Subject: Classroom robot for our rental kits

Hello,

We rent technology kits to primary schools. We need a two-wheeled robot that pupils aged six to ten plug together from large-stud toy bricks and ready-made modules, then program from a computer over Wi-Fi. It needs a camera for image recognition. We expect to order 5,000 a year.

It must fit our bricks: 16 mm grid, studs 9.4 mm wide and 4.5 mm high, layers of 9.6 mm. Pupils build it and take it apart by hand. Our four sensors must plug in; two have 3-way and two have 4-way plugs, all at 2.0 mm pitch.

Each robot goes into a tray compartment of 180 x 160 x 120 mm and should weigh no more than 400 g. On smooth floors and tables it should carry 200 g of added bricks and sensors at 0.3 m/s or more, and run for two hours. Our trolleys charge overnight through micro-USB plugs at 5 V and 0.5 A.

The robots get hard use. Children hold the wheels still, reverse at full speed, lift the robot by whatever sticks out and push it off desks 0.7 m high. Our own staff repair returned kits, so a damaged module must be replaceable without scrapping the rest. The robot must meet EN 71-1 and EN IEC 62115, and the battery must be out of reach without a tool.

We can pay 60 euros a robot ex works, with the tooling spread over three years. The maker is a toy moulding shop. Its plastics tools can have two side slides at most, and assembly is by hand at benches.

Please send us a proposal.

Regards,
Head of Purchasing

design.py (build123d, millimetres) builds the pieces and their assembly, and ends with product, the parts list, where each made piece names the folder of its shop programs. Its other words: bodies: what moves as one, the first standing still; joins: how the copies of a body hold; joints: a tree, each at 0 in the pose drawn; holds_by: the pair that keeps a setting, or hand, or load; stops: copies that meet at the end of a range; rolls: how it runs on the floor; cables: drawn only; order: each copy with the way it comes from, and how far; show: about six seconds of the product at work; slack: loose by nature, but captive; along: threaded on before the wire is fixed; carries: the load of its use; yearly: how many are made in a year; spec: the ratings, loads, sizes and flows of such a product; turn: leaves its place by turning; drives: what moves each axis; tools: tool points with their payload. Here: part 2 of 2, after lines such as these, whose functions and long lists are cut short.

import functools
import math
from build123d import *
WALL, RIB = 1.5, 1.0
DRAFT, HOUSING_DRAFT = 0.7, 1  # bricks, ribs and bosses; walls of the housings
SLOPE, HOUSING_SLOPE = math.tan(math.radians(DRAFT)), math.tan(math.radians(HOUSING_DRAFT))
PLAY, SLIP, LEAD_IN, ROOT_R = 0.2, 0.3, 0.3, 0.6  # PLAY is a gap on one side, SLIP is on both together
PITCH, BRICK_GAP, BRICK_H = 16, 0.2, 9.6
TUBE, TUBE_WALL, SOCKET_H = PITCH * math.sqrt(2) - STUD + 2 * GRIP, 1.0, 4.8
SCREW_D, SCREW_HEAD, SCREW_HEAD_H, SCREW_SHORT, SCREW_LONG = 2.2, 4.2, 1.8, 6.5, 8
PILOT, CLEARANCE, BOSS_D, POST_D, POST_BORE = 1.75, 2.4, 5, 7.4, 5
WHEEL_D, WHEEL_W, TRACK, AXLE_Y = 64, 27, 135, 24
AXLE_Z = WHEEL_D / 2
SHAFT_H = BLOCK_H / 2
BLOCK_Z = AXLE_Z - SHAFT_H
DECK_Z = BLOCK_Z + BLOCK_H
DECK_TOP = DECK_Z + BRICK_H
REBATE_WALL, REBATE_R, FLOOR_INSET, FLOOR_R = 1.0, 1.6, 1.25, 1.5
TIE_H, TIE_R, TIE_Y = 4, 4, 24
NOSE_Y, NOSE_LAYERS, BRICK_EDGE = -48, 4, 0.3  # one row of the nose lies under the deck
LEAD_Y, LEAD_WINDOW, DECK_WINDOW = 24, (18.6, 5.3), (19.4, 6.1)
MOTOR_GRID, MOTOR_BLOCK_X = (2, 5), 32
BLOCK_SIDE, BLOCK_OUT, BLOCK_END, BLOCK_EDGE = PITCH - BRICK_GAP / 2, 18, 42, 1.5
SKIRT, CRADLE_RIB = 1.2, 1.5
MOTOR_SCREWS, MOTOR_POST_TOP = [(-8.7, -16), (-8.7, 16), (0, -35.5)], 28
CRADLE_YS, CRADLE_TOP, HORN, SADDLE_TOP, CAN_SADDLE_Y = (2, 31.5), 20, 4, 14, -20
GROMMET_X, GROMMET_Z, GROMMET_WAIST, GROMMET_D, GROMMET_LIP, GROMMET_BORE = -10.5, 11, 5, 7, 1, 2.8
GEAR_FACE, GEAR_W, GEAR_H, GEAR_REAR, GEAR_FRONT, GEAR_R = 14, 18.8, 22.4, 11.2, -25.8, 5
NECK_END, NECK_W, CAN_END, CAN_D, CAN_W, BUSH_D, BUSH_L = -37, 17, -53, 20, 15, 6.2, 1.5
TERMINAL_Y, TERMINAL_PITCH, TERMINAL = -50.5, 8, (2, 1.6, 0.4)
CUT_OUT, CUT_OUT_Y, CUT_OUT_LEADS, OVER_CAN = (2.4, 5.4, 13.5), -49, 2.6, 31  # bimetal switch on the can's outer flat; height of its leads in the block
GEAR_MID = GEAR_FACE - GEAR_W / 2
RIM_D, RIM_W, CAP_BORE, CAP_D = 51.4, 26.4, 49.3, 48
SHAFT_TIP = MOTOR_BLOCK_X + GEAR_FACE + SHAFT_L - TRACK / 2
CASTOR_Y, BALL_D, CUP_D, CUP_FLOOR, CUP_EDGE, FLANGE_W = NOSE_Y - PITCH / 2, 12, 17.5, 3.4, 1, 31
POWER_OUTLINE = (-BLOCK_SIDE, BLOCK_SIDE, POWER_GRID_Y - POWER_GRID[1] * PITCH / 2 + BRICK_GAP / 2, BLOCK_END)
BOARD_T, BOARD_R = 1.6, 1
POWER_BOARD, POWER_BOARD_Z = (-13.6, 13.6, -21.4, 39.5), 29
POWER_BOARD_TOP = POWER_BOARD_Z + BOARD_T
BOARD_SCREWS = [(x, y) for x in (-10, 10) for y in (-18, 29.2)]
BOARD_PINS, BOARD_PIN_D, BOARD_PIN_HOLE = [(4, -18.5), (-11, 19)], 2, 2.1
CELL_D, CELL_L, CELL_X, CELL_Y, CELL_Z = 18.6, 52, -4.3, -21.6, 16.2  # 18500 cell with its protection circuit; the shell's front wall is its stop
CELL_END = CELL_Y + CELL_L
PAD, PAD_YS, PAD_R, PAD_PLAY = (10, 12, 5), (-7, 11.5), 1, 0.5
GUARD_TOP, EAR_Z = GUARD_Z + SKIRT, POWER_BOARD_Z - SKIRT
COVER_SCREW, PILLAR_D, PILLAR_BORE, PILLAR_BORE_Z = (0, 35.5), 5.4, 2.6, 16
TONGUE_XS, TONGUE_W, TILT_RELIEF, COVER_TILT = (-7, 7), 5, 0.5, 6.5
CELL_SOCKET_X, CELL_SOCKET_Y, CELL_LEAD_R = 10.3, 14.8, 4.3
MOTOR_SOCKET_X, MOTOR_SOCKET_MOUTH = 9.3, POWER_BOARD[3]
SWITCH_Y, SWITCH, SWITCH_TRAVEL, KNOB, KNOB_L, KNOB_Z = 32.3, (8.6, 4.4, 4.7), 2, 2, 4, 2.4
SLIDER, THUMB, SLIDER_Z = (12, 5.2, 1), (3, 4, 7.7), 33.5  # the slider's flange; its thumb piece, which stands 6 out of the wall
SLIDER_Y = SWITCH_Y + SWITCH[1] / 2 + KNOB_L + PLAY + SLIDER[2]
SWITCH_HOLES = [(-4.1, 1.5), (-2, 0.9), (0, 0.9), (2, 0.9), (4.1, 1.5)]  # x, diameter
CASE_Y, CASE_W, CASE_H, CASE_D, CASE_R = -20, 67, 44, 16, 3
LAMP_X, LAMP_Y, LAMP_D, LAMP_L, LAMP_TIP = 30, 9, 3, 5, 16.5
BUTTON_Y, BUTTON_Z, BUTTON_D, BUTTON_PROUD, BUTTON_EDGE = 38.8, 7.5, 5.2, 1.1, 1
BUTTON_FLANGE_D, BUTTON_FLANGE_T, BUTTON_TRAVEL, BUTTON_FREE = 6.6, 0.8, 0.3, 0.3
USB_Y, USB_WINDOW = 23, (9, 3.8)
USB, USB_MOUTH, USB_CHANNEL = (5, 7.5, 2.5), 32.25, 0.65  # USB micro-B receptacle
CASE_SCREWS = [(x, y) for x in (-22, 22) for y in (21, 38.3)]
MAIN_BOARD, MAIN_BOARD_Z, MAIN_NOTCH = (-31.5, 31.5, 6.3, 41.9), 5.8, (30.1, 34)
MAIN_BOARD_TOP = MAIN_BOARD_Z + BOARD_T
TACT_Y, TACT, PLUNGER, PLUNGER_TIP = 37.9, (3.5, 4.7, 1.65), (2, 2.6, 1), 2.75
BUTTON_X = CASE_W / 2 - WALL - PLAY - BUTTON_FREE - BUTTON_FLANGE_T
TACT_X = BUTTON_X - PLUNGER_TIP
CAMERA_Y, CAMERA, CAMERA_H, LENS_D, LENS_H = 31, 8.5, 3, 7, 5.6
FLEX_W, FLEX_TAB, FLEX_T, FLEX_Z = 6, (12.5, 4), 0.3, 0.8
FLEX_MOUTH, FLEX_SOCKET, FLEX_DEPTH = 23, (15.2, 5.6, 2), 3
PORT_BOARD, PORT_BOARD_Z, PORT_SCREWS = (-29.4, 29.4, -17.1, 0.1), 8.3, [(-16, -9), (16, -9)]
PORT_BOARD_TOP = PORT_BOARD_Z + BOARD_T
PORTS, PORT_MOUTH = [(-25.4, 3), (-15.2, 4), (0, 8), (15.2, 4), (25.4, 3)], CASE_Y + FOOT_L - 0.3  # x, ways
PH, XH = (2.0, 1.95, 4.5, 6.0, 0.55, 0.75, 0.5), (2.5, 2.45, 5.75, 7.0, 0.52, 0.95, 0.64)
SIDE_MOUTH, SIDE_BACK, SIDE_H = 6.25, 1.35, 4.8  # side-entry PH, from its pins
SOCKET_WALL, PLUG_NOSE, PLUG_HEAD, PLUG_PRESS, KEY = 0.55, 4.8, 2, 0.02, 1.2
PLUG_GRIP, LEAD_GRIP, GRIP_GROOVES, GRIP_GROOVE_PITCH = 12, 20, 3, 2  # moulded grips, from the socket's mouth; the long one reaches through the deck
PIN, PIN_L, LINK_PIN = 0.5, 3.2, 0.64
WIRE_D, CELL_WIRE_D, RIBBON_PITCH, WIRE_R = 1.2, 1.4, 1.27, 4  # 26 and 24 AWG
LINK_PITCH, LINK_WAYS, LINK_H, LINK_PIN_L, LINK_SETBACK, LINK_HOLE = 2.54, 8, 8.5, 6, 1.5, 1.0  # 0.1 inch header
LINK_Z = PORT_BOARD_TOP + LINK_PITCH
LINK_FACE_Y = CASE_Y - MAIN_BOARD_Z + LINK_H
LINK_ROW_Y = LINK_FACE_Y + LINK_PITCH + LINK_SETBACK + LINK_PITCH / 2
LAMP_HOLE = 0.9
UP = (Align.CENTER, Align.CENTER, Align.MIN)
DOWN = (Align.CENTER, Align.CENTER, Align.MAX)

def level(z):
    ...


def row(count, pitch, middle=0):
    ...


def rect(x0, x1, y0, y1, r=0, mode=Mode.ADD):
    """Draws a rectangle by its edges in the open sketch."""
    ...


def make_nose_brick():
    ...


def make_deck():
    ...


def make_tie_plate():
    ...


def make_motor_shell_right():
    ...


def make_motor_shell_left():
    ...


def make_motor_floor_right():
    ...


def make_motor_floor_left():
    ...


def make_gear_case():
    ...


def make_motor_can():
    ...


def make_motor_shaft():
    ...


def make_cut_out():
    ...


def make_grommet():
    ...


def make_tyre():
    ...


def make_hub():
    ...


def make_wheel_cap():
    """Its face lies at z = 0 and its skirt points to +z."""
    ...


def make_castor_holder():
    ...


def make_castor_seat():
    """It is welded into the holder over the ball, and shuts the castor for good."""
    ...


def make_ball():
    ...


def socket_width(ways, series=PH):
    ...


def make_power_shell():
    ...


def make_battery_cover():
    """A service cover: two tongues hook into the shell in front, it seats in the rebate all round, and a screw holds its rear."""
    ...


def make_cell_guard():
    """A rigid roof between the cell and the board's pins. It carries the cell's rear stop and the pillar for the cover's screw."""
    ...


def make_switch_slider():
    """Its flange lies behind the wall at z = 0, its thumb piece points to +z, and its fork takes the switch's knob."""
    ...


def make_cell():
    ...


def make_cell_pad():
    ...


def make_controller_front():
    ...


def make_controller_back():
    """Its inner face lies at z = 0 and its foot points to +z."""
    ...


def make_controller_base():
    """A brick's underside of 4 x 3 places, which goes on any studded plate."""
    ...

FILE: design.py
def make_button():
    with BuildPart() as button:
        Cylinder(BUTTON_FLANGE_D / 2, BUTTON_FLANGE_T, align=UP)
        with BuildSketch(level(BUTTON_FLANGE_T)):
            Circle(BUTTON_D / 2)
        extrude(amount=CASE_W / 2 + BUTTON_PROUD - BUTTON_X - BUTTON_FLANGE_T, taper=DRAFT)
        fillet(button.edges().group_by(Axis.Z)[-1], BUTTON_EDGE)
    return button.part


# ---------------------------------------------------------------- boards and what is soldered on them


def board(outline, screws, pins, cut=None):
    """A bare board; pins are (x, y, diameter) of the sockets' and lamps' holes."""
    with BuildPart() as part:
        with BuildSketch() as sketch:
            rect(*outline)
            if cut:
                rect(*cut, mode=Mode.SUBTRACT)
            fillet(sketch.vertices(), BOARD_R / 2 if cut else BOARD_R)
            with Locations(*screws):
                Circle(CLEARANCE / 2, mode=Mode.SUBTRACT)
            for x, y, d in pins:
                with Locations((x, y)):
                    Circle(d / 2, mode=Mode.SUBTRACT)
        extrude(amount=BOARD_T)
    return part.part


def socket_pins(x, y, ways):
    return [(u, y, PH[5]) for u in row(ways, PH[0], x)]


def link_pins(y):
    return [(u, v, LINK_HOLE) for u in row(LINK_WAYS, LINK_PITCH) for v in row(2, LINK_PITCH, y)]


def make_power_board():
    pins = socket_pins(0, LEAD_Y + PH[4], 8) + [(x, SWITCH_Y, d) for x, d in SWITCH_HOLES]
    pins += [(CELL_SOCKET_X + XH[4], y, XH[5]) for y in row(3, XH[0], CELL_SOCKET_Y)]
    for x in row(2, 2 * MOTOR_SOCKET_X):
        pins += socket_pins(x, MOTOR_SOCKET_MOUTH - SIDE_MOUTH, 2)
    return board(POWER_BOARD, BOARD_SCREWS, pins + [(x, y, BOARD_PIN_HOLE) for x, y in BOARD_PINS])


def make_controller_board():
    lamps = [(x, y, LAMP_HOLE) for x in row(2, 2 * LAMP_X) for y in row(2, LINK_PITCH, LAMP_Y)]
    return board(MAIN_BOARD, CASE_SCREWS, link_pins(LINK_Z) + lamps, (MAIN_NOTCH[0], CASE_W, MAIN_NOTCH[1], CASE_H))


def make_port_board():
    pins = [pin for x, ways in PORTS for pin in socket_pins(x, PORT_MOUTH - SIDE_MOUTH, ways)]
    return board(PORT_BOARD, PORT_SCREWS, pins + link_pins(LINK_ROW_Y))


def plug_section(ways, series, grow=0):
    """Draws a plug's nose with its key in the open sketch."""
    Rectangle(socket_width(ways, series) - 2 * SOCKET_WALL + grow, series[2] - 2 * SOCKET_WALL + grow)
    rect(*row(2, KEY + grow), 0, series[2] / 2 - PLAY / 2 + grow / 2)


def make_top_socket(ways, series):
    pitch, _, thick, height, pin_offset, _, pin = series
    with BuildPart() as socket:
        Box(socket_width(ways, series), thick, height, align=UP)
        with BuildSketch(level(height)):
            plug_section(ways, series)
        extrude(amount=-PLUG_NOSE, mode=Mode.SUBTRACT)
        with Locations(*[(x, pin_offset) for x in row(ways, pitch)]):
            Box(pin, pin, PIN_L, align=DOWN)
    return socket.part


def make_side_socket(ways):
    """Its pins stand on the x axis and its mouth looks along +y."""
    with BuildPart() as socket:
        with BuildSketch():
            rect(*row(2, socket_width(ways)), -SIDE_BACK, SIDE_MOUTH)
        extrude(amount=SIDE_H)
        with BuildSketch(Plane((0, SIDE_MOUTH, SIDE_H / 2), x_dir=(-1, 0, 0), z_dir=(0, 1, 0))):
            plug_section(ways, PH)
        extrude(amount=-PLUG_NOSE, mode=Mode.SUBTRACT)
        with Locations(*[(x, 0) for x in row(ways, PH[0])]):
            Box(PIN, PIN, PIN_L, align=DOWN)
    return socket.part


def make_plug(ways, series, grip=0):
    """With a grip, which is moulded over the crimps and the wires' ends and takes the pull."""
    width, thick = socket_width(ways, series) - PLAY / 2, series[2]
    with BuildPart() as plug:
        with BuildSketch():
            RectangleRounded(width, thick, ROOT_R)
        extrude(amount=grip or PLUG_HEAD)
        if grip:
            chamfer(plug.edges().group_by(Axis.Z)[-1], LEAD_IN)
            with Locations(*[(0, y, grip - k * GRIP_GROOVE_PITCH) for y in row(2, thick) for k in range(1, GRIP_GROOVES + 1)]):
                Cylinder(2 * PLAY, width, rotation=(0, 90, 0), mode=Mode.SUBTRACT)
        with BuildSketch():
            plug_section(ways, series, 2 * PLUG_PRESS)
        extrude(amount=PLAY / 2 - PLUG_NOSE)
    return plug.part


def make_link_socket():
    with BuildPart() as socket:
        Box(LINK_WAYS * LINK_PITCH, 2 * LINK_PITCH, LINK_H, align=UP)
        with GridLocations(LINK_PITCH, LINK_PITCH, LINK_WAYS, 2):
            Box(LINK_PIN, LINK_PIN, PIN_L, align=DOWN)
        with BuildSketch(level(LINK_H)):
            with GridLocations(LINK_PITCH, LINK_PITCH, LINK_WAYS, 2):
                Rectangle(LINK_PIN - PLUG_PRESS, LINK_PIN - PLUG_PRESS)
        extrude(amount=-LINK_PIN_L - PLAY, mode=Mode.SUBTRACT)
    return socket.part


def make_link_header():
    """Its face lies at y = 0 and its pins point to -y."""
    with BuildPart() as header:
        Box(LINK_WAYS * LINK_PITCH, LINK_PITCH, 2 * LINK_PITCH, align=(Align.CENTER, Align.MIN, Align.MIN))
        for z, y in zip(row(2, LINK_PITCH, LINK_PITCH), row(2, LINK_PITCH, LINK_ROW_Y - LINK_FACE_Y)):
            for x in row(LINK_WAYS, LINK_PITCH):
                with BuildSketch(Plane.YZ.offset(x)):
                    rect(-LINK_PIN_L, y + LINK_PIN / 2, *row(2, LINK_PIN, z))
                    rect(*row(2, LINK_PIN, y), -PIN_L, z)
                extrude(amount=LINK_PIN / 2, both=True)
    return header.part


def make_slide_switch():
    with BuildPart() as switch:
        Box(*SWITCH, align=UP)
        with Locations(*[(x, 0) for x, _ in SWITCH_HOLES]):
            Box(PIN, PIN, PIN_L, align=DOWN)
        with Locations((0, SWITCH[1] / 2, KNOB_Z)):
            Box(KNOB + SWITCH_TRAVEL, SWITCH[1], KNOB + PLAY / 2, mode=Mode.SUBTRACT)
    return switch.part


def make_switch_knob():
    with BuildPart() as knob:
        Box(KNOB, SWITCH[1] / 2 + KNOB_L, KNOB, align=(Align.CENTER, Align.MIN, Align.CENTER))
    return knob.part


def make_tact_switch():
    with BuildPart() as switch:
        Box(*TACT, align=UP)
        with Locations((PLUNGER_TIP - PLUNGER[0] - BUTTON_TRAVEL, 0, TACT[2] / 2)):
            Box(PLUNGER[0], PLUNGER[1] + PLAY / 2, PLUNGER[2] + PLAY / 2, align=(Align.MIN, Align.CENTER, Align.CENTER), mode=Mode.SUBTRACT)
    return switch.part


def make_tact_plunger():
    with BuildPart() as plunger:
        with Locations((PLUNGER_TIP - PLUNGER[0] / 2, 0, TACT[2] / 2)):
            Box(*PLUNGER)
    return plunger.part


def make_usb_socket():
    """Its mouth lies at x = 0 and looks along +x."""
    length, width, height = USB
    with BuildPart() as socket:
        with BuildSketch(Plane.YZ) as shell:
            rect(*row(2, width), 0, height)
            chamfer(shell.vertices().group_by(Axis.Y)[0], RIB)
        extrude(amount=-length)
        with BuildSketch(Plane.YZ):
            add(offset(shell.sketch_local, -LEAD_IN, mode=Mode.PRIVATE))
            rect(*row(2, length), height / 2, height / 2 + ROOT_R, mode=Mode.SUBTRACT)
        extrude(amount=RIB - length, mode=Mode.SUBTRACT)
    return socket.part


def make_lamp():
    """Its legs stand in the board at z = 0."""
    top = LAMP_TIP - MAIN_BOARD_TOP
    with BuildPart() as lamp:
        with Locations((0, 0, top)):
            Cylinder(LAMP_D / 2, LAMP_L, align=DOWN)
        fillet(lamp.edges().group_by(Axis.Z)[-1], LAMP_D / 2 - PLAY)
        with BuildSketch(level(-PIN_L)):
            with GridLocations(0, LINK_PITCH, 1, 2):
                Rectangle(PIN, PIN - PLAY / 2)
        extrude(amount=PIN_L + top - LAMP_L + RIB)
    return lamp.part


def make_flex_socket():
    """Its mouth lies at y = 0 and looks along +y."""
    with BuildPart() as socket:
        Box(*FLEX_SOCKET, align=(Align.CENTER, Align.MAX, Align.MIN))
        with Locations((0, 0, FLEX_Z)):
            Box(FLEX_TAB[0] + PLAY / 2, 2 * FLEX_DEPTH, FLEX_T, align=UP, mode=Mode.SUBTRACT)
    return socket.part


def make_camera():
    tab_end = FLEX_MOUTH - FLEX_DEPTH - CAMERA_Y
    with BuildPart() as camera:
        Box(CAMERA, CAMERA, CAMERA_H, align=UP)
        Cylinder(LENS_D / 2, LENS_H, align=UP)
        with Locations((0, 0, LENS_H)):
            Cone(LENS_D / 8, LENS_D / 4, ROOT_R, align=DOWN, mode=Mode.SUBTRACT)
        with BuildSketch(level(FLEX_Z)):
            rect(*row(2, FLEX_W), tab_end, 0)
            rect(*row(2, FLEX_TAB[0]), tab_end, tab_end + FLEX_TAB[1])
        extrude(amount=FLEX_T)
    return camera.part


def make_screw(length):
    point = 0.8 * SCREW_D
    with BuildPart() as screw:
        with BuildSketch(Plane.XZ):
            Polygon((0, -length), (PLAY, -length), (SCREW_D / 2, point - length), (SCREW_D / 2, 0), (SCREW_HEAD / 2, 0),
                    (SCREW_HEAD / 2, RIB), (SCREW_HEAD / 3, SCREW_HEAD_H), (0, SCREW_HEAD_H), align=None)
        revolve(axis=Axis.Z)
        with Locations((0, 0, SCREW_HEAD_H)):
            for turn in (0, 90):
                Box(SCREW_D, PIN, RIB, rotation=(0, 0, turn), align=DOWN, mode=Mode.SUBTRACT)
    return screw.part


# ---------------------------------------------------------------- places

SIDES = (1, -1)  # right, left
FLIP = Rotation(180, 0, 0)
BLOCKS = Location((0, 0, BLOCK_Z))
CASE = Location(Plane((0, CASE_Y, DECK_TOP), x_dir=(1, 0, 0), z_dir=(0, -1, 0)))
POWER_TOP = BLOCKS * Location((0, 0, POWER_BOARD_TOP))
PORT_TOP = Location((0, 0, DECK_TOP + PORT_BOARD_TOP))
POWER_UNDER = BLOCKS * Location((0, 0, POWER_BOARD_Z), (0, 180, 0))
MAIN_TOP = CASE * Location((0, 0, MAIN_BOARD_TOP))
MAIN_REAR = CASE * Location((0, 0, MAIN_BOARD_Z), (0, 180, 0))
CELL_SOCKET = BLOCKS * Location((CELL_SOCKET_X, CELL_SOCKET_Y, POWER_BOARD_Z), (0, 0, 90)) * FLIP
BUTTON_AT = (BUTTON_X, CASE_Y - BUTTON_Z, DECK_TOP + BUTTON_Y)
KNOB_AT = (SWITCH_TRAVEL / 2, SWITCH_Y, BLOCK_Z + POWER_BOARD_TOP + KNOB_Z)
MOTOR_PLUG_Z, PORT_PLUG_Z = BLOCK_Z + POWER_BOARD_Z - SIDE_H / 2, DECK_TOP + PORT_BOARD_TOP + SIDE_H / 2


def rearward(x, y, z):
    """A place whose z axis looks to the rear and whose y axis looks up."""
    return Location(Plane((x, y, z), x_dir=(-1, 0, 0), z_dir=(0, 1, 0)))


def motor_place(side):
    return Location((side * (MOTOR_BLOCK_X + GEAR_FACE), AXLE_Y, AXLE_Z), (0, 90 - 90 * side, 0))


def wheel_place(side):
    return Location((side * TRACK / 2, AXLE_Y, AXLE_Z), (0, 90 * side, 0))


def block_place(side):
    return Location((side * MOTOR_BLOCK_X, 0, BLOCK_Z))


if __name__ == "__main__":
    brick, tie_plate, tyre, hub, cap = make_nose_brick(), make_tie_plate(), make_tyre(), make_hub(), make_wheel_cap()
    gear_case, can, shaft, grommet, lamp = make_gear_case(), make_motor_can(), make_motor_shaft(), make_grommet(), make_lamp()
    short_screw, long_screw = make_screw(SCREW_SHORT), make_screw(SCREW_LONG)
    side_socket = {ways: make_side_socket(ways) for ways in (2, 3, 4, 8)}
    motor_plug, cut_out, pad = make_plug(2, PH, PLUG_GRIP), make_cut_out(), make_cell_pad()
    nose = [Location((0, NOSE_Y, BLOCK_Z + k * BRICK_H)) for k in range(NOSE_LAYERS)]
    port = {ways: [PORT_TOP * Location((x, PORT_MOUTH - SIDE_MOUTH)) for x, n in PORTS if n == ways] for ways in (3, 4, 8)}
    assembly = Compound(children=[
        *[Location((0, y, BLOCK_Z - TIE_H)) * tie_plate for y in (-TIE_Y, TIE_Y)],  # Tie plate
        block_place(1) * make_motor_shell_right(),  # Motor shell right-1
        block_place(-1) * make_motor_shell_left(),  # Motor shell left-1
        block_place(1) * make_motor_floor_right(),  # Motor floor right-1
        block_place(-1) * make_motor_floor_left(),  # Motor floor left-1
        *[motor_place(s) * gear_case for s in SIDES],  # Gear case
        *[motor_place(s) * can for s in SIDES],  # Motor can
        *[motor_place(s) * shaft for s in SIDES],  # Motor shaft
        *[motor_place(s) * Location(((CAN_W - GEAR_W) / 2, CUT_OUT_Y, 0)) * cut_out for s in SIDES],  # Motor cut-out
        *[block_place(s) * rearward(s * GROMMET_X, BLOCK_END - WALL / 2 - GROMMET_Z * HOUSING_SLOPE, GROMMET_Z) * grommet for s in SIDES],  # Grommet
        *[block_place(s) * Location((s * x, y, MOTOR_POST_TOP - WALL)) * FLIP * long_screw for s in SIDES for x, y in MOTOR_SCREWS],  # Motor block screw
        *[wheel_place(s) * hub for s in SIDES],  # Hub
        *[Location((s * TRACK / 2, AXLE_Y, AXLE_Z), (0, 90, 0)) * tyre for s in SIDES],  # Tyre
        *[wheel_place(s) * Location((0, 0, RIM_W / 2)) * FLIP * cap for s in SIDES],  # Wheel cap
        *[wheel_place(s) * Location((0, 0, SHAFT_TIP + WALL)) * short_screw for s in SIDES],  # Wheel screw
        *[place * brick for place in nose[:2]],  # Teal brick
        *[place * brick for place in nose[2:]],  # White brick
        Location((0, CASTOR_Y, BLOCK_Z)) * make_castor_holder(),  # Castor holder-1
        Location((0, CASTOR_Y, BLOCK_Z)) * make_castor_seat(),  # Castor seat-1
        Location((0, CASTOR_Y, BALL_D / 2)) * make_ball(),  # Ball-1
        BLOCKS * make_power_shell(),  # Power shell-1
        BLOCKS * make_battery_cover(),  # Battery cover-1
        BLOCKS * Location((0, 0, POWER_BOARD_Z)) * make_power_board(),  # Power board-1
        BLOCKS * make_cell_guard(),  # Cell guard-1
        BLOCKS * rearward(CELL_X, CELL_Y, CELL_Z) * make_cell(),  # Cell-1
        *[BLOCKS * Location((CELL_X, y, POWER_BOARD_Z - PAD[2])) * pad for y in PAD_YS],  # Cell pad
        CELL_SOCKET * make_top_socket(3, XH),  # Cell socket-1
        CELL_SOCKET * Location((0, 0, XH[3])) * make_plug(3, XH),  # Cell plug-1
        POWER_TOP * Location((0, LEAD_Y)) * make_top_socket(8, PH),  # Lead socket-1
        POWER_TOP * Location((0, LEAD_Y, PH[3])) * make_plug(8, PH, LEAD_GRIP),  # Lead plug-1
        rearward(0, PORT_MOUTH, PORT_PLUG_Z) * make_plug(8, PH, PLUG_GRIP),  # Port plug-1
        *[POWER_UNDER * Location((-s * MOTOR_SOCKET_X, MOTOR_SOCKET_MOUTH - SIDE_MOUTH)) * side_socket[2] for s in SIDES],  # Motor socket
        *[rearward(s * MOTOR_SOCKET_X, MOTOR_SOCKET_MOUTH, MOTOR_PLUG_Z) * Rotation(0, 0, 180) * motor_plug for s in SIDES],  # Motor plug
        POWER_TOP * Location((0, SWITCH_Y)) * make_slide_switch(),  # Power switch-1
        Location(KNOB_AT) * make_switch_knob(),  # Switch knob-1
        BLOCKS * rearward(SWITCH_TRAVEL / 2, SLIDER_Y, SLIDER_Z) * make_switch_slider(),  # Switch slider-1
        BLOCKS * Location((*COVER_SCREW, SOCKET_H)) * FLIP * long_screw,  # Cover screw-1
        *[BLOCKS * Location((x, y, EAR_Z)) * FLIP * long_screw for x, y in BOARD_SCREWS],  # Power board screw
        Location((0, 0, DECK_Z)) * make_deck(),  # Deck-1
        CASE * make_controller_front(),  # Controller front-1
        rearward(0, CASE_Y - WALL, DECK_TOP) * make_controller_back(),  # Controller back-1
        Location((0, 0, DECK_TOP)) * make_controller_base(),  # Controller base-1
        Location(BUTTON_AT, (0, 90, 0)) * make_button(),  # Button-1
        CASE * Location((0, 0, MAIN_BOARD_Z)) * make_controller_board(),  # Controller board-1
        *[MAIN_TOP * Location((s * LAMP_X, LAMP_Y)) * lamp for s in SIDES],  # Lamp
        MAIN_TOP * Location((USB_MOUTH, USB_Y)) * make_usb_socket(),  # USB socket-1
        MAIN_TOP * Location((TACT_X, TACT_Y)) * make_tact_switch(),  # Button switch-1
        MAIN_TOP * Location((TACT_X, TACT_Y)) * make_tact_plunger(),  # Switch plunger-1
        MAIN_REAR * Location((0, LINK_Z)) * make_link_socket(),  # Link socket-1
        MAIN_REAR * Location((0, FLEX_MOUTH)) * make_flex_socket(),  # Camera socket-1
        MAIN_REAR * Location((0, CAMERA_Y)) * make_camera(),  # Camera-1
        Location((0, 0, DECK_TOP + PORT_BOARD_Z)) * make_port_board(),  # Port board-1
        PORT_TOP * Location((0, LINK_FACE_Y)) * make_link_header(),  # Link header-1
        *[place * side_socket[3] for place in port[3]],  # Touch port
        *[place * side_socket[4] for place in port[4]],  # Sensor port
        port[8][0] * side_socket[8],  # Lead port-1
        *[PORT_TOP * Location((x, y)) * short_screw for x, y in PORT_SCREWS],  # Port board screw
        *[CASE * Location((x, y, MAIN_BOARD_Z - WALL)) * FLIP * long_screw for x, y in CASE_SCREWS],  # Case screw
    ])


# ---------------------------------------------------------------- leads


def wire(colour, *way, d=WIRE_D):
    return {"d": d, "finish": f"{colour} plastic", "through": [["chassis", list(point), list(heading)] for point, heading in way]}


def block_point(side, x, y, z):
    return side * (MOTOR_BLOCK_X + x), y, BLOCK_Z + z


def over_can(side, y):
    """The start of a cut-out's lead: up from its end and in over the can."""
    x, top = GEAR_MID + (CAN_W + CUT_OUT[0]) / 2, SHAFT_H + CUT_OUT[2] / 2
    return (block_point(side, x, y, top), (0, 0, 1)), (block_point(side, x - WIRE_R - 1, y, OVER_CAN), (-side, 0, 0))


def cut_out_wire(side):
    """From the cut-out to the motor's upper terminal."""
    x, y = GEAR_MID - (CAN_W + WIRE_D) / 2 - ROOT_R, AXLE_Y + TERMINAL_Y
    return wire("red", *over_can(side, AXLE_Y + CUT_OUT_Y - CUT_OUT_LEADS / 2),
                (block_point(side, x + WIRE_R, y, OVER_CAN), (-side, 0, 0)),
                (block_point(side, x, y, OVER_CAN - WIRE_R), (0, 0, -1)),
                (block_point(side, x, y, SHAFT_H + (TERMINAL_PITCH + TERMINAL[2]) / 2), (0, 0, -1)))


def motor_wire(side, pole):
    """From the cut-out (red) or the lower terminal (black) along the inner wall behind the posts, through the forks and the grommet,
    and as a bonded pair in a slack loop to its plug."""
    at = functools.partial(block_point, side)
    channel, low = MOTOR_SCREWS[0][0] - (POST_D + WIRE_D) / 2 - PLAY, GROMMET_Z + pole * RIBBON_PITCH / 2
    if pole > 0:
        y, high = AXLE_Y + CUT_OUT_Y + CUT_OUT_LEADS / 2, OVER_CAN
        start = [*over_can(side, y), (at(channel + WIRE_R, y, high), (-side, 0, 0)), (at(channel, y + WIRE_R, high), (0, 1, 0))]
    else:
        y, high = AXLE_Y + TERMINAL_Y, SHAFT_H - TERMINAL_PITCH / 2
        start = [(at(GEAR_MID - CAN_W / 2 - TERMINAL[0], y, high), (-side, 0, 0)), (at(channel, y + 2 * WIRE_R, high), (0, 1, 0))]
    plug_y, plug = MOTOR_SOCKET_MOUTH + PLUG_GRIP, (MOTOR_SOCKET_X - MOTOR_BLOCK_X, MOTOR_PLUG_Z - BLOCK_Z - pole * RIBBON_PITCH / 2)
    return wire("red" if pole > 0 else "black", *start,
                (at(channel, -12, high), (0, 1, 0)),
                (at(channel, 12, low), (0, 1, 0)),
                (at(channel, 20, low), (0, 1, 0)),
                (at(GROMMET_X, CRADLE_YS[1] - CRADLE_RIB, low), (0, 1, 0)),
                (at(GROMMET_X, plug_y, low), (0, 1, 0)),
                (at((GROMMET_X + plug[0]) / 2, plug_y + 12 - pole * RIBBON_PITCH / 2, (low + plug[1]) / 2), (side * (plug[0] - GROMMET_X), 0, plug[1] - low)),
                (at(plug[0], plug_y, plug[1]), (0, -1, 0)))


def lead_wire(x, colour):
    """One core of the ribbon: from the controller's foot in a low bow, which keeps under the camera's view, to the plug that stands out of the deck.
    The ribbon lies untwisted, so way 1 of one plug is wired to way 8 of the other."""
    start_y, end_z = PORT_MOUTH + PLUG_GRIP, BLOCK_Z + POWER_BOARD_TOP + PH[3] + LEAD_GRIP
    run = (LEAD_Y - WIRE_R - start_y) / 2
    rise = WIRE_R - math.sqrt(WIRE_R**2 - run**2)
    crest = PORT_PLUG_Z + 2 * rise
    return wire(colour,
                ((x, start_y, PORT_PLUG_Z), (0, 1, 0)),
                ((x, start_y + run, PORT_PLUG_Z + rise), (0, WIRE_R - rise, run)),
                ((x, LEAD_Y - WIRE_R, crest), (0, 1, 0)),
                ((x, LEAD_Y, crest - WIRE_R), (0, 0, -1)),
                ((x, LEAD_Y, end_z), (0, 0, -1)))


def cell_wire(way, colour):
    """From the plug along the cell's side and round to its rear end: long enough to plug in with the cell out."""
    plug_y, plug_z = row(3, XH[0], CELL_SOCKET_Y)[way], BLOCK_Z + POWER_BOARD_Z - XH[3] - PLUG_HEAD
    drop = CELL_LEAD_R + (2 - way) * CELL_WIRE_D
    z = plug_z - drop
    return wire(colour,
                ((CELL_SOCKET_X, plug_y, plug_z), (0, 0, -1)),
                ((CELL_SOCKET_X, plug_y + drop, z), (0, 1, 0)),
                ((CELL_SOCKET_X, CELL_END, z), (0, 1, 0)),
                ((CELL_SOCKET_X - CELL_LEAD_R, CELL_END + CELL_LEAD_R, z), (-1, 0, 0)),
                ((CELL_SOCKET_X - 2 * CELL_LEAD_R, CELL_END, z), (0, -1, 0)), d=CELL_WIRE_D)


def copies(piece, *numbers):
    return [f"{piece}-{n}" for n in numbers]


def put(names, way=None, travel=40):
    return {"put": [names] if isinstance(names, str) else names, **({"from": way, "travel": travel} if way else {})}


def made(folder, material, finish):
    return {"folder": folder, "material": material, "finish": finish}


def bought(name, material, finish, grams):
    return {"bought": name, "material": material, "finish": finish, "grams": grams}


ABOVE, BELOW, FRONT, REAR = [0, 0, 1], [0, 0, -1], [0, -1, 0], [0, 1, 0]
TEAL, BLUE, WHITE, BLACK = "#14a896 plastic", "#0b96b8 plastic", "#dcdcde plastic", "#222222 plastic"
GEAR_MOTOR = "TT gear motor 48:1, 3-6 V DC, 1.5 A stall, with 100 nF capacitor"
SLIDE_SWITCH, TACT_SWITCH = "slide switch OS102011MA1Q 12 V 0.1 A, detented", "tactile switch EVQPUA 12 V 50 mA, with return dome"
SHORT, LONG = {"bought": f"TAPPING {SCREW_D}x{SCREW_SHORT}"}, {"bought": f"TAPPING {SCREW_D}x{SCREW_LONG}"}
HANDS = {1: ("right", 1), 2: ("left", -1)}
UNDER_PARTS = ["Cell socket-1", *copies("Motor socket", 1, 2)]
PORT_PARTS = ["Link header-1", "Lead port-1", *copies("Touch port", 1, 2), *copies("Sensor port", 1, 2)]
MAIN_PARTS = ["Lamp-1", "Lamp-2", "USB socket-1", "Button switch-1", "Link socket-1", "Camera socket-1"]
NOSE = [*copies("Teal brick", 1, 2), *copies("White brick", 1, 2)]
PADS = copies("Cell pad", 1, 2)
FLOORS = ["Motor floor right-1", "Motor floor left-1", "Battery cover-1"]

product = {
    "name": "AI Lite brick robot, two-motor build",
    "yearly": 5000,
    "pieces": {
        "Tie plate": made("tie_plate", "ABS", BLACK),
        "Motor shell right": made("motor_shell_right", "ABS", TEAL),
        "Motor shell left": made("motor_shell_left", "ABS", TEAL),
        "Motor floor right": made("motor_floor_right", "ABS", TEAL),
        "Motor floor left": made("motor_floor_left", "ABS", TEAL),
        "Hub": made("hub", "ABS", "#3c3c3c plastic"),
        "Tyre": made("tyre", "rubber NR", "black rubber"),
        "Wheel cap": made("wheel_cap", "ABS", BLACK),
        "Teal brick": made("nose_brick", "ABS", TEAL),
        "White brick": made("nose_brick", "ABS", WHITE),
        "Castor holder": made("castor_holder", "ABS", BLACK),
        "Castor seat": made("castor_seat", "ABS", BLACK),
        "Power shell": made("power_shell", "ABS", TEAL),
        "Battery cover": made("battery_cover", "ABS", TEAL),
        "Cell guard": made("cell_guard", "ABS", BLACK),
        "Switch slider": made("switch_slider", "ABS", BLACK),
        "Cell pad": made("cell_pad", "foam", "dark grey foam"),
        "Deck": made("deck", "ABS", BLUE),
        "Controller front": made("controller_front", "ABS", WHITE),
        "Controller back": made("controller_back", "ABS", WHITE),
        "Controller base": made("controller_base", "ABS", WHITE),
        "Button": made("button", "ABS", WHITE),
        "Power board": made("power_board", "FR4", "green plastic"),
        "Controller board": made("controller_board", "FR4", "green plastic"),
        "Port board": made("port_board", "FR4", "green plastic"),
        "Gear case": bought(GEAR_MOTOR, "ABS", "yellow plastic", 12),
        "Motor can": bought(GEAR_MOTOR, "steel", "zinc steel", 17),
        "Motor shaft": bought(GEAR_MOTOR, "acetal (POM)", "white plastic", 1),
        "Motor cut-out": bought("thermal cut-out TB02, bimetal, opens at 70 C, self-resetting, 2 A", "PBT-GF30", "white plastic", 0.5),
        "Grommet": bought("cable grommet 5 x 2.8", "rubber", "black rubber", 0.1),
        "Ball": bought(f"ground acetal ball {BALL_D} mm", "acetal (POM)", WHITE, 1.3),
        "Cell": bought("lithium-ion cell 18500 3.7 V 2000 mAh with protection circuit, thermistor and lead", "steel", "blue plastic", 34),
        "Cell socket": bought("socket JST B3B-XH-A 3 A", "PA6", "white plastic", 0.3),
        "Cell plug": bought("plug JST XHP-3 3 A", "PA6", "white plastic", 0.3),
        "Lead socket": bought("socket JST B8B-PH-K 2 A", "PA6", "white plastic", 0.4),
        "Lead port": bought("socket JST S8B-PH-K 2 A", "PA6", "white plastic", 0.5),
        "Lead plug": bought(f"plug JST PHR-8 2 A with moulded grip, {LEAD_GRIP} long", "PA6", "white plastic", 2),
        "Port plug": bought(f"plug JST PHR-8 2 A with moulded grip, {PLUG_GRIP} long", "PA6", "white plastic", 1.3),
        "Motor socket": bought("socket JST S2B-PH-K 2 A", "PA6", "white plastic", 0.2),
        "Motor plug": bought(f"plug JST PHR-2 2 A with moulded grip, {PLUG_GRIP} long", "PA6", "white plastic", 0.4),
        "Touch port": bought("socket JST S3B-PH-K 2 A", "PA6", "white plastic", 0.2),
        "Sensor port": bought("socket JST S4B-PH-K 2 A", "PA6", "white plastic", 0.3),
        "Link socket": bought("pin socket 2 x 8, 2.54 mm, 3 A", "PBT-GF30", "black plastic", 1.2),
        "Link header": bought("pin header 2 x 8, 2.54 mm, angled, 3 A", "PBT-GF30", "black plastic", 1.1),
        "Power switch": bought(SLIDE_SWITCH, "steel", "zinc steel", 0.5),
        "Switch knob": bought(SLIDE_SWITCH, "PA6", "black plastic", 0.05),
        "Button switch": bought(TACT_SWITCH, "steel", "zinc steel", 0.06),
        "Switch plunger": bought(TACT_SWITCH, "PA6", "black plastic", 0.01),
        "USB socket": bought("USB micro-B socket 5 V 1.8 A, black nickel shell", "steel", "blackened steel", 0.3),
        "Lamp": bought("LED 3 mm white, flangeless, 3 V 20 mA", "acrylic", "white plastic", 0.1),
        "Camera socket": bought("flex socket FH12-24S-0.5SH", "PA6", "beige plastic", 0.3),
        "Camera": bought("camera module OV5640 5 MP 2.8 V with 24-way flex and adhesive back", "PC", "black plastic", 0.6),
        "Motor block screw": LONG, "Cover screw": LONG, "Power board screw": LONG, "Case screw": LONG,
        "Wheel screw": SHORT, "Port board screw": SHORT,
    },
    "bodies": {
        "chassis": [],
        **{f"{hand} wheel": [f"{piece}-{n}" for piece in ("Motor shaft", "Hub", "Tyre", "Wheel cap", "Wheel screw")] for n, (hand, _) in HANDS.items()},
        "ball": ["Ball-1"],
        "button": ["Button-1", "Switch plunger-1"],
        "knob": ["Switch knob-1", "Switch slider-1"],
    },
    "joins": [
        *[[plate, floor, "press"] for plate in copies("Tie plate", 1, 2) for floor in FLOORS],
        *[[lower, upper, "press"] for lower, upper in zip(["Castor holder-1", *NOSE], [*NOSE, "Deck-1"])],
        ["Tie plate-1", NOSE[0], "press"],
        *[[shell, "Deck-1", "press"] for shell in ("Motor shell right-1", "Motor shell left-1", "Power shell-1")],
        ["Deck-1", "Controller base-1", "press"],
        ["Castor seat-1", "Castor holder-1", "weld"],  # ultrasonic
        *[[f"Motor cut-out-{n}", f"Motor can-{n}", "glue"] for n in HANDS],  # with heat-conducting silicone
        *[[f"Tyre-{n}", f"Hub-{n}", "press"] for n in HANDS],  # stretched on, with its beads behind the fins
        *[[f"Wheel cap-{n}", f"Hub-{n}", "snap"] for n in HANDS],
        *[[part, "Power board-1", "solder"] for part in ["Lead socket-1", "Power switch-1", *UNDER_PARTS]],
        *[[part, "Port board-1", "solder"] for part in PORT_PARTS],
        *[[part, "Controller board-1", "solder"] for part in MAIN_PARTS],
        *[[f"Motor plug-{n}", f"Motor socket-{n}", "press"] for n in HANDS],
        ["Lead plug-1", "Lead socket-1", "press"], ["Port plug-1", "Lead port-1", "press"], ["Cell plug-1", "Cell socket-1", "press"],
        ["Link header-1", "Link socket-1", "press"],
        ["Camera-1", "Controller board-1", "glue"], *[[pad, "Power board-1", "glue"] for pad in PADS],  # by their adhesive backs
    ],
    "joints": [
        *[{"name": f"{hand} wheel", "type": "hinge", "on": "chassis", "moves": f"{hand} wheel", "at": [side * TRACK / 2, AXLE_Y, AXLE_Z], "axis": [1, 0, 0]}
          for hand, side in HANDS.values()],
        {"name": "castor", "type": "ball", "on": "chassis", "moves": "ball", "at": [0, CASTOR_Y, BALL_D / 2], "axis": [1, 0, 0], "slack": True},
        {"name": "button", "type": "slide", "on": "chassis", "moves": "button", "at": list(BUTTON_AT), "axis": [-1, 0, 0], "range": [-BUTTON_FREE, BUTTON_TRAVEL],
         "holds_by": ["Switch plunger-1", "Button switch-1"]},
        {"name": "power switch", "type": "slide", "on": "chassis", "moves": "knob", "at": list(KNOB_AT), "axis": [-1, 0, 0], "range": [0, SWITCH_TRAVEL],
         "holds_by": ["Switch knob-1", "Power switch-1"]},
    ],
    "stops": [
        {"joint": "button", "at": -BUTTON_FREE, "between": ["Button-1", "Controller front-1"]},
        {"joint": "button", "at": BUTTON_TRAVEL, "between": ["Switch plunger-1", "Button switch-1"]},
        *[{"joint": "power switch", "at": at, "between": ["Switch knob-1", "Power switch-1"]} for at in (0, SWITCH_TRAVEL)],
    ],
    # On the cell's 3.7 V the gear motors run 120 rpm free (0.4 m/s) and stall at 0.8 A, which gives the peak torque.
    # The controller ramps each change of speed, a full reversal over 1 s, so that starts and stops stay under the rated torque and the nose stays down.
    "drives": [{"joint": f"{hand} wheel", "by": [f"Gear case-{n}", f"Motor shaft-{n}"], "rated": 0.02, "peak": 0.04, "speed": 720, "brake": False}
               for n, (hand, _) in HANDS.items()],

    "tools": [{"on": "Deck-1", "at": [0, 0, DECK_TOP], "payload_kg": 0.2}],
    "rolls": {"along": FRONT, "wheels": [[f"{hand} wheel", f"Tyre-{n}"] for n, (hand, _) in HANDS.items()]},
    "carries": [{"on": ["Deck-1"], "newtons": 2}],
    # Rails
    #   VBAT  3.7 V, 2.5 A peak: cell, cell lead (plus, minus, thermistor), 2 A resettable fuse, transistor worked by the power switch; feeds the H-bridges
    #   +5V   5 V, 0.6 A peak: step-up converter on the power board, through the controller lead; on USB, from VBUS through a diode on the controller board
    #   VBUS  5 V, 0.5 A: USB socket, link header, controller lead, charger. It shuts down the converter and the bridges, so the cell has no load and its charge ends.
    #         Switch off: 0.43 A to the cell, and the controller idles on 0.05 A. Switch on: 0.19 A to the cell, and 0.3 A for the controller with radio and camera.
    #   +3V3  3.3 V, 0.5 A: regulator on the controller board; feeds the radio module, the lamps and the four sensor ports
    #   +2V8, +1V5  50 and 100 mA: regulators on the controller board; feed the camera through its flex
    # Loads and inputs
    #   right and left motor: bridges A and B of the DRV8833, limited to 0.9 A each, by a red and black pair to the power block's back;
    #     the cut-out on each can lies in the red wire, and opens after about two minutes of stall
    #   charge lamps, red while charging and green when full: on the power board, behind two holes in the block's back
    #   bridge inputs and cell voltage: controller lead (+5V, ground, cell voltage, four inputs, VBUS)
    #   button, lamps, camera: on the controller board; sensor ports: port board, through the link header
    #   stop: the power switch cuts both drives and the converter. There are no brakes or encoders.
    "cables": [
        *[motor_wire(side, pole) for side in SIDES for pole in (1, -1)],
        *[cut_out_wire(side) for side in SIDES],
        *[lead_wire(x, colour) for x, colour in zip(row(8, RIBBON_PITCH), ("red", "black", *["grey"] * 5, "orange"))],
        *[cell_wire(way, colour) for way, colour in enumerate(("red", "black", "yellow"))],
    ],
    # The plugs are crimped and moulded on their leads, and the grommets threaded on, beforehand; each is put when it is seated
    "order": [
        *[{"group": f"{hand} motor block", "steps": [
            put(f"Motor floor {hand}-1"),
            put([f"{piece}-{n}" for piece in ("Gear case", "Motor can", "Motor shaft")], ABOVE),
            put(f"Motor cut-out-{n}", [side, 0, 0]),
            put(f"Grommet-{n}", ABOVE),
            put(f"Motor shell {hand}-1", ABOVE),
            put(copies("Motor block screw", 3 * n - 2, 3 * n - 1, 3 * n), BELOW)]} for n, (hand, side) in HANDS.items()],
        {"group": "power electronics", "steps": [
            put("Power board-1"),
            put("Lead socket-1", ABOVE),
            put(["Power switch-1", "Switch knob-1"], ABOVE),
            put([*UNDER_PARTS, *PADS], BELOW)]},
        {"group": "power block", "steps": [
            put("Power shell-1"),
            {"put": ["Switch slider-1"], "path": [[0, -THUMB[2] - 1, 0], [0, 0, -45]]},
            put("@power electronics", BELOW, 45),
            put("Cell guard-1", BELOW),
            put(copies("Power board screw", 1, 2, 3, 4), BELOW),
            put("Cell plug-1", BELOW),
            put("Cell-1", BELOW),
            {"put": ["Battery cover-1"], "turn": {"at": [0, POWER_OUTLINE[2] + REBATE_WALL, BLOCK_Z + SOCKET_H], "axis": [1, 0, 0], "angle": -COVER_TILT},
             "path": [[0, FLOOR_INSET, 0], [0, 0, -40]]},
            put("Cover screw-1", BELOW)]},
        {"group": "nose", "steps": [
            put("Castor holder-1"), put("Ball-1", ABOVE), put("Castor seat-1", ABOVE), *[put(name, ABOVE) for name in NOSE]]},
        {"group": "controller electronics", "steps": [
            put("Controller board-1"),
            put(MAIN_PARTS[:3], FRONT),
            put(["Button switch-1", "Switch plunger-1"], FRONT),
            put(MAIN_PARTS[4:], REAR),
            put("Camera-1", ABOVE)]},
        {"group": "port electronics", "steps": [put("Port board-1"), put(PORT_PARTS, ABOVE)]},
        {"group": "ports", "steps": [put("Controller base-1"), put("@port electronics", ABOVE), put(copies("Port board screw", 1, 2), ABOVE)]},
        {"group": "controller", "steps": [
            put("Controller front-1"),
            {"put": ["Button-1"], "path": [[-3, 0, 0], [0, 30, 0]]},
            put("@controller electronics", REAR),
            put("@ports", REAR),
            put("Controller back-1", REAR),
            put(copies("Case screw", 1, 2, 3, 4), REAR)]},
        *[{"group": f"{hand} wheel", "steps": [put(f"Hub-{n}"), put(f"Tyre-{n}", [side, 0, 0])]} for n, (hand, side) in HANDS.items()],
        put(copies("Tie plate", 1, 2)),
        *[put(f"@{group}", ABOVE, 60) for group in ("power block", "nose", "right motor block", "left motor block")],
        put("Deck-1", ABOVE),
        put("@controller", ABOVE),
        put("Lead plug-1", ABOVE),
        put("Port plug-1", REAR, PLUG_NOSE + PLAY),
        put(copies("Motor plug", 1, 2), REAR, 20),
        *[put(name, [side, 0, 0]) for n, (hand, side) in HANDS.items() for name in (f"@{hand} wheel", f"Wheel screw-{n}", f"Wheel cap-{n}")],
    ],
    "show": [
        {"move": {"button": BUTTON_TRAVEL}, "seconds": 0.3},
        {"move": {"button": 0}, "light": True, "seconds": 0.3},
        {"move": {"roll": 250}, "seconds": 2},
        {"move": {"roll": -100}, "seconds": 2.2},
        {"move": {"roll": 0}, "seconds": 1.2},
    ],
    "spec": {"size": [162, None, 105], "grams": 320, "volts": 3.7, "watts": 3, "run_hours": 2},
}
